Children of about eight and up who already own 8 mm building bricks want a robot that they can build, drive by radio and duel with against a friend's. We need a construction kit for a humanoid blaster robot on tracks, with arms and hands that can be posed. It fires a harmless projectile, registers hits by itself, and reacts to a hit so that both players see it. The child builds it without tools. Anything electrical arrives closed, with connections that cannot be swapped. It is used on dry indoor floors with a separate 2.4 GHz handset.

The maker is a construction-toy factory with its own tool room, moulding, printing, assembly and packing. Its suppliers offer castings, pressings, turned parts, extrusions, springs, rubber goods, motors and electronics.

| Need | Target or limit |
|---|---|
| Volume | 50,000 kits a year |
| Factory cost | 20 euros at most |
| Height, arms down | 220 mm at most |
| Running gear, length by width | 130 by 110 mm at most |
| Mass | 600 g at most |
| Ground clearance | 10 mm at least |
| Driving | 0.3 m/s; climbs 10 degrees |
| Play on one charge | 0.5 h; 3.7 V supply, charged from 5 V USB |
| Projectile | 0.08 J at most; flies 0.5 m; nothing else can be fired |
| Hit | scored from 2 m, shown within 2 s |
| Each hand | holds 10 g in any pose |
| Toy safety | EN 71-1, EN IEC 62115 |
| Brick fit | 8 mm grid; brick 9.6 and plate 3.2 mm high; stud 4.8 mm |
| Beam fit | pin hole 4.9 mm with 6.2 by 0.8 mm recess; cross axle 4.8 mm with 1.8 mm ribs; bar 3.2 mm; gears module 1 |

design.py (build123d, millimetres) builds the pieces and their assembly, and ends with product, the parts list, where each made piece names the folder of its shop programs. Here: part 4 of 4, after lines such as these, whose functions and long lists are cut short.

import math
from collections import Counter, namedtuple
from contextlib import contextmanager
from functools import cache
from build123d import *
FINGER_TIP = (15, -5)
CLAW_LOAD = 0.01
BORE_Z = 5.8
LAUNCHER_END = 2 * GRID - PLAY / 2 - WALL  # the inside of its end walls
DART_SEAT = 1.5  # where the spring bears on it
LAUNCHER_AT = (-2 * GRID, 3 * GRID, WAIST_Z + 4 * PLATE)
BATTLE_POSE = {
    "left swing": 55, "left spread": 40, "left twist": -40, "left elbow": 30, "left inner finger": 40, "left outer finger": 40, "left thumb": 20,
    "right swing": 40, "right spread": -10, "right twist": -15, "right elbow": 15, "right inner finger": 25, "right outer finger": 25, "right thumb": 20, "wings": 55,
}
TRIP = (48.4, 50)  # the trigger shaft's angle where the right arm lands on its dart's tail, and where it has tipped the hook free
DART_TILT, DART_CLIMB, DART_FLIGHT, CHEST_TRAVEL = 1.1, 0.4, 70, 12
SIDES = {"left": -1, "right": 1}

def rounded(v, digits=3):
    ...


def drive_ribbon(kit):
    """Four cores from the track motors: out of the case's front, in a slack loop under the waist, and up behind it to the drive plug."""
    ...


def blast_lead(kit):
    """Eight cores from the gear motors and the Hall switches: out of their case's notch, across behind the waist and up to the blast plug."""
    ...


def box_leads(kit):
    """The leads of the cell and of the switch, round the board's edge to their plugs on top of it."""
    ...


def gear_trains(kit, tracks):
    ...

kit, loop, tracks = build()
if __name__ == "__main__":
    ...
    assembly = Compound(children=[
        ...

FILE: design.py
        *kit.copies("Red round lens 1x1"),  # Red round lens 1x1
        *kit.copies("Red round lens 2x2"),  # Red round lens 2x2
        *kit.copies("Red visor"),  # Red visor
        *kit.copies("Switch plug"),  # Switch plug
        *kit.copies("Switch socket"),  # Switch socket
        *kit.copies("Tan pin"),  # Tan pin
        *kit.copies("Tan short pin"),  # Tan short pin
        *kit.copies("Tan stud pin"),  # Tan stud pin
        *kit.copies("Track motor"),  # Track motor
        *kit.copies("Track motor shaft"),  # Track motor shaft
        *kit.copies("White beam 3"),  # White beam 3
        *kit.copies("White beam 5"),  # White beam 5
        *kit.copies("White brick 1x2"),  # White brick 1x2
        *kit.copies("White brick 1x4"),  # White brick 1x4
        *kit.copies("White clip plate"),  # White clip plate
        *kit.copies("White curved slope 1x3"),  # White curved slope 1x3
        *kit.copies("White drive worm"),  # White drive worm
        *kit.copies("White gear cluster"),  # White gear cluster
        *kit.copies("White hood 2x2"),  # White hood 2x2
        *kit.copies("White inverted bow 1x2"),  # White inverted bow 1x2
        *kit.copies("White inverted slope 1x2"),  # White inverted slope 1x2
        *kit.copies("White left wedge"),  # White left wedge
        *kit.copies("White output gear"),  # White output gear
        *kit.copies("White plate 1x3"),  # White plate 1x3
        *kit.copies("White plate 2x2"),  # White plate 2x2
        *kit.copies("White right wedge"),  # White right wedge
        *kit.copies("White scoop"),  # White scoop
        *kit.copies("White slope 1x3"),  # White slope 1x3
        *kit.copies("White thin beam 3"),  # White thin beam 3
        *kit.copies("White thin beam 4"),  # White thin beam 4
        *kit.copies("White tile 1x2"),  # White tile 1x2
        *kit.copies("White tile 2x2"),  # White tile 2x2
        *kit.copies("White tile 2x3"),  # White tile 2x3
    ])

    second_dart = 270  # of the trigger shaft, after the first
    product = {
        "name": "Tracked brick-built blaster robot",
        "yearly": 50000,
        "pieces": kit.pieces,
        "bodies": {body: kit.named(body=body) for body in dict.fromkeys(copy.body for copy in kit.placed)},
        "joins": kit.joins,
        "joints": kit.joints,
        "loops": [loop],
        "couples": gear_trains(kit, tracks),
        "followers": [{"joint": "chest", "between": kit.named("Black anvil tile") + kit.named("Black hammer"), "pushed": True}],
        "springs": [{"copy": spring, "from": ["chassis", kit.point(Vector(LAUNCHER_AT[0] + LAUNCHER_END, s * LAUNCHER_AT[1], LAUNCHER_AT[2] + BORE_Z))],
                     "to": [f"{side} dart", kit.point(Vector(LAUNCHER_AT[0] + DART_SEAT, s * LAUNCHER_AT[1], LAUNCHER_AT[2] + BORE_Z))]}
                    for spring, (side, s) in zip(kit.named("Launcher spring"), SIDES.items())],
        # Each track: a 130 motor (0.7 mN m rated, 3.7 at stall, 10500 rpm under load) through 60:1, greased, at 43% efficiency.
        # That pulls 0.9 N at 0.37 m/s; spinning on the spot or climbing 10 degrees takes under 0.7 N.
        # Crank and trigger shaft: an N20 of 60 rpm each, the latter through mitre gears at 90% efficiency. The peaks allow for the motors' fuses.
        "drives": [*[{"joint": f"{side} track", "by": [f"Track motor-{n}", f"Track motor shaft-{n}"], "rated": 0.018, "peak": 0.085, "speed": 1050} for side, n in (("right", 1), ("left", 2))],
                   {"joint": "crank", "by": ["Blast motor-1", "Blast motor shaft-1"], "rated": 0.045, "peak": 0.15, "speed": 360},
                   {"joint": "trigger shaft", "by": ["Blast motor-2", "Blast motor shaft-2"], "rated": 0.04, "peak": 0.13, "speed": 360}],
        "tools": [{"on": copy.name, "at": rounded((copy.place * Pos(FINGER_TIP)).position), "payload_kg": CLAW_LOAD} for copy in kit.placed if copy.body.endswith("inner finger")],
        "rolls": {"along": [-1, 0, 0], "wheels": [[f"{side} track", *kit.named("Grey gear 40", f"{side} track")] for side in SIDES]},
        # Supply: one 3.7 V, 400 mAh, 6 A cell with its own protection board, on the cell plug (plus, minus, thermistor); charged at 0.2 A from the 5 V USB socket.
        # VBAT, 3.7 V: four DRV8837 bridges of 1.8 A, each behind a resettable fuse that trips if its motor stalls, and each with 100 nF across the motor.
        # Two feed the track motors (0.45 A running, 1.35 at stall; 0.5 A fuses) through the drive plug and the ribbon,
        # two the blast motors (0.15 A running, 0.55 at stall; 0.2 A fuses) through the blast plug and its lead. They never stall all at once for longer than a fuse takes.
        # +3V0, 0.25 A, behind the slide switch and its plug: controller, radio, the bridges' logic, the infrared diode (50 mA pulses at 38 kHz),
        # the hit sensor, and the two Hall switches (supply, ground and two outputs in the blast lead).
        # The controller parks the crank with the hammer drawn back, and the trigger shaft with both arms clear of the darts, just after a magnet has passed:
        # a hit is one turn of the crank, a shot half a turn of the trigger shaft. It cuts a blast motor whose magnet doesn't come within 2 s.
        # With the switch off the bridges sleep; without a radio signal the controller lets all motors coast. There are no brakes.
        "cables": drive_ribbon(kit) + blast_lead(kit) + box_leads(kit),
        "order": kit.steps,
        "show": [
            {"move": {"roll": 120}, "seconds": 1},
            {"move": {**BATTLE_POSE, "trigger shaft": TRIP[0]}, "seconds": 1.2},
            {"move": {"trigger shaft": TRIP[1], "right dart.turn": DART_TILT}, "seconds": 0.1},
            {"move": {"right dart.slide": DART_FLIGHT}, "seconds": 0.3},
            {"move": {"trigger shaft": second_dart + TRIP[0]}, "seconds": 0.8, "steady": True},
            {"move": {"trigger shaft": second_dart + TRIP[1], "left dart.turn": DART_TILT}, "seconds": 0.1},
            {"move": {"left dart.slide": DART_FLIGHT}, "seconds": 0.3},
            {"move": {"roll": 0, "trigger shaft": 360, **dict.fromkeys(BATTLE_POSE, 0)}, "seconds": 1.2},
            {"move": {"crank": 360}, "seconds": 1, "steady": True},
        ],
        "spec": {"grams": 540, "volts": 3.7, "run_hours": 0.5},
    }
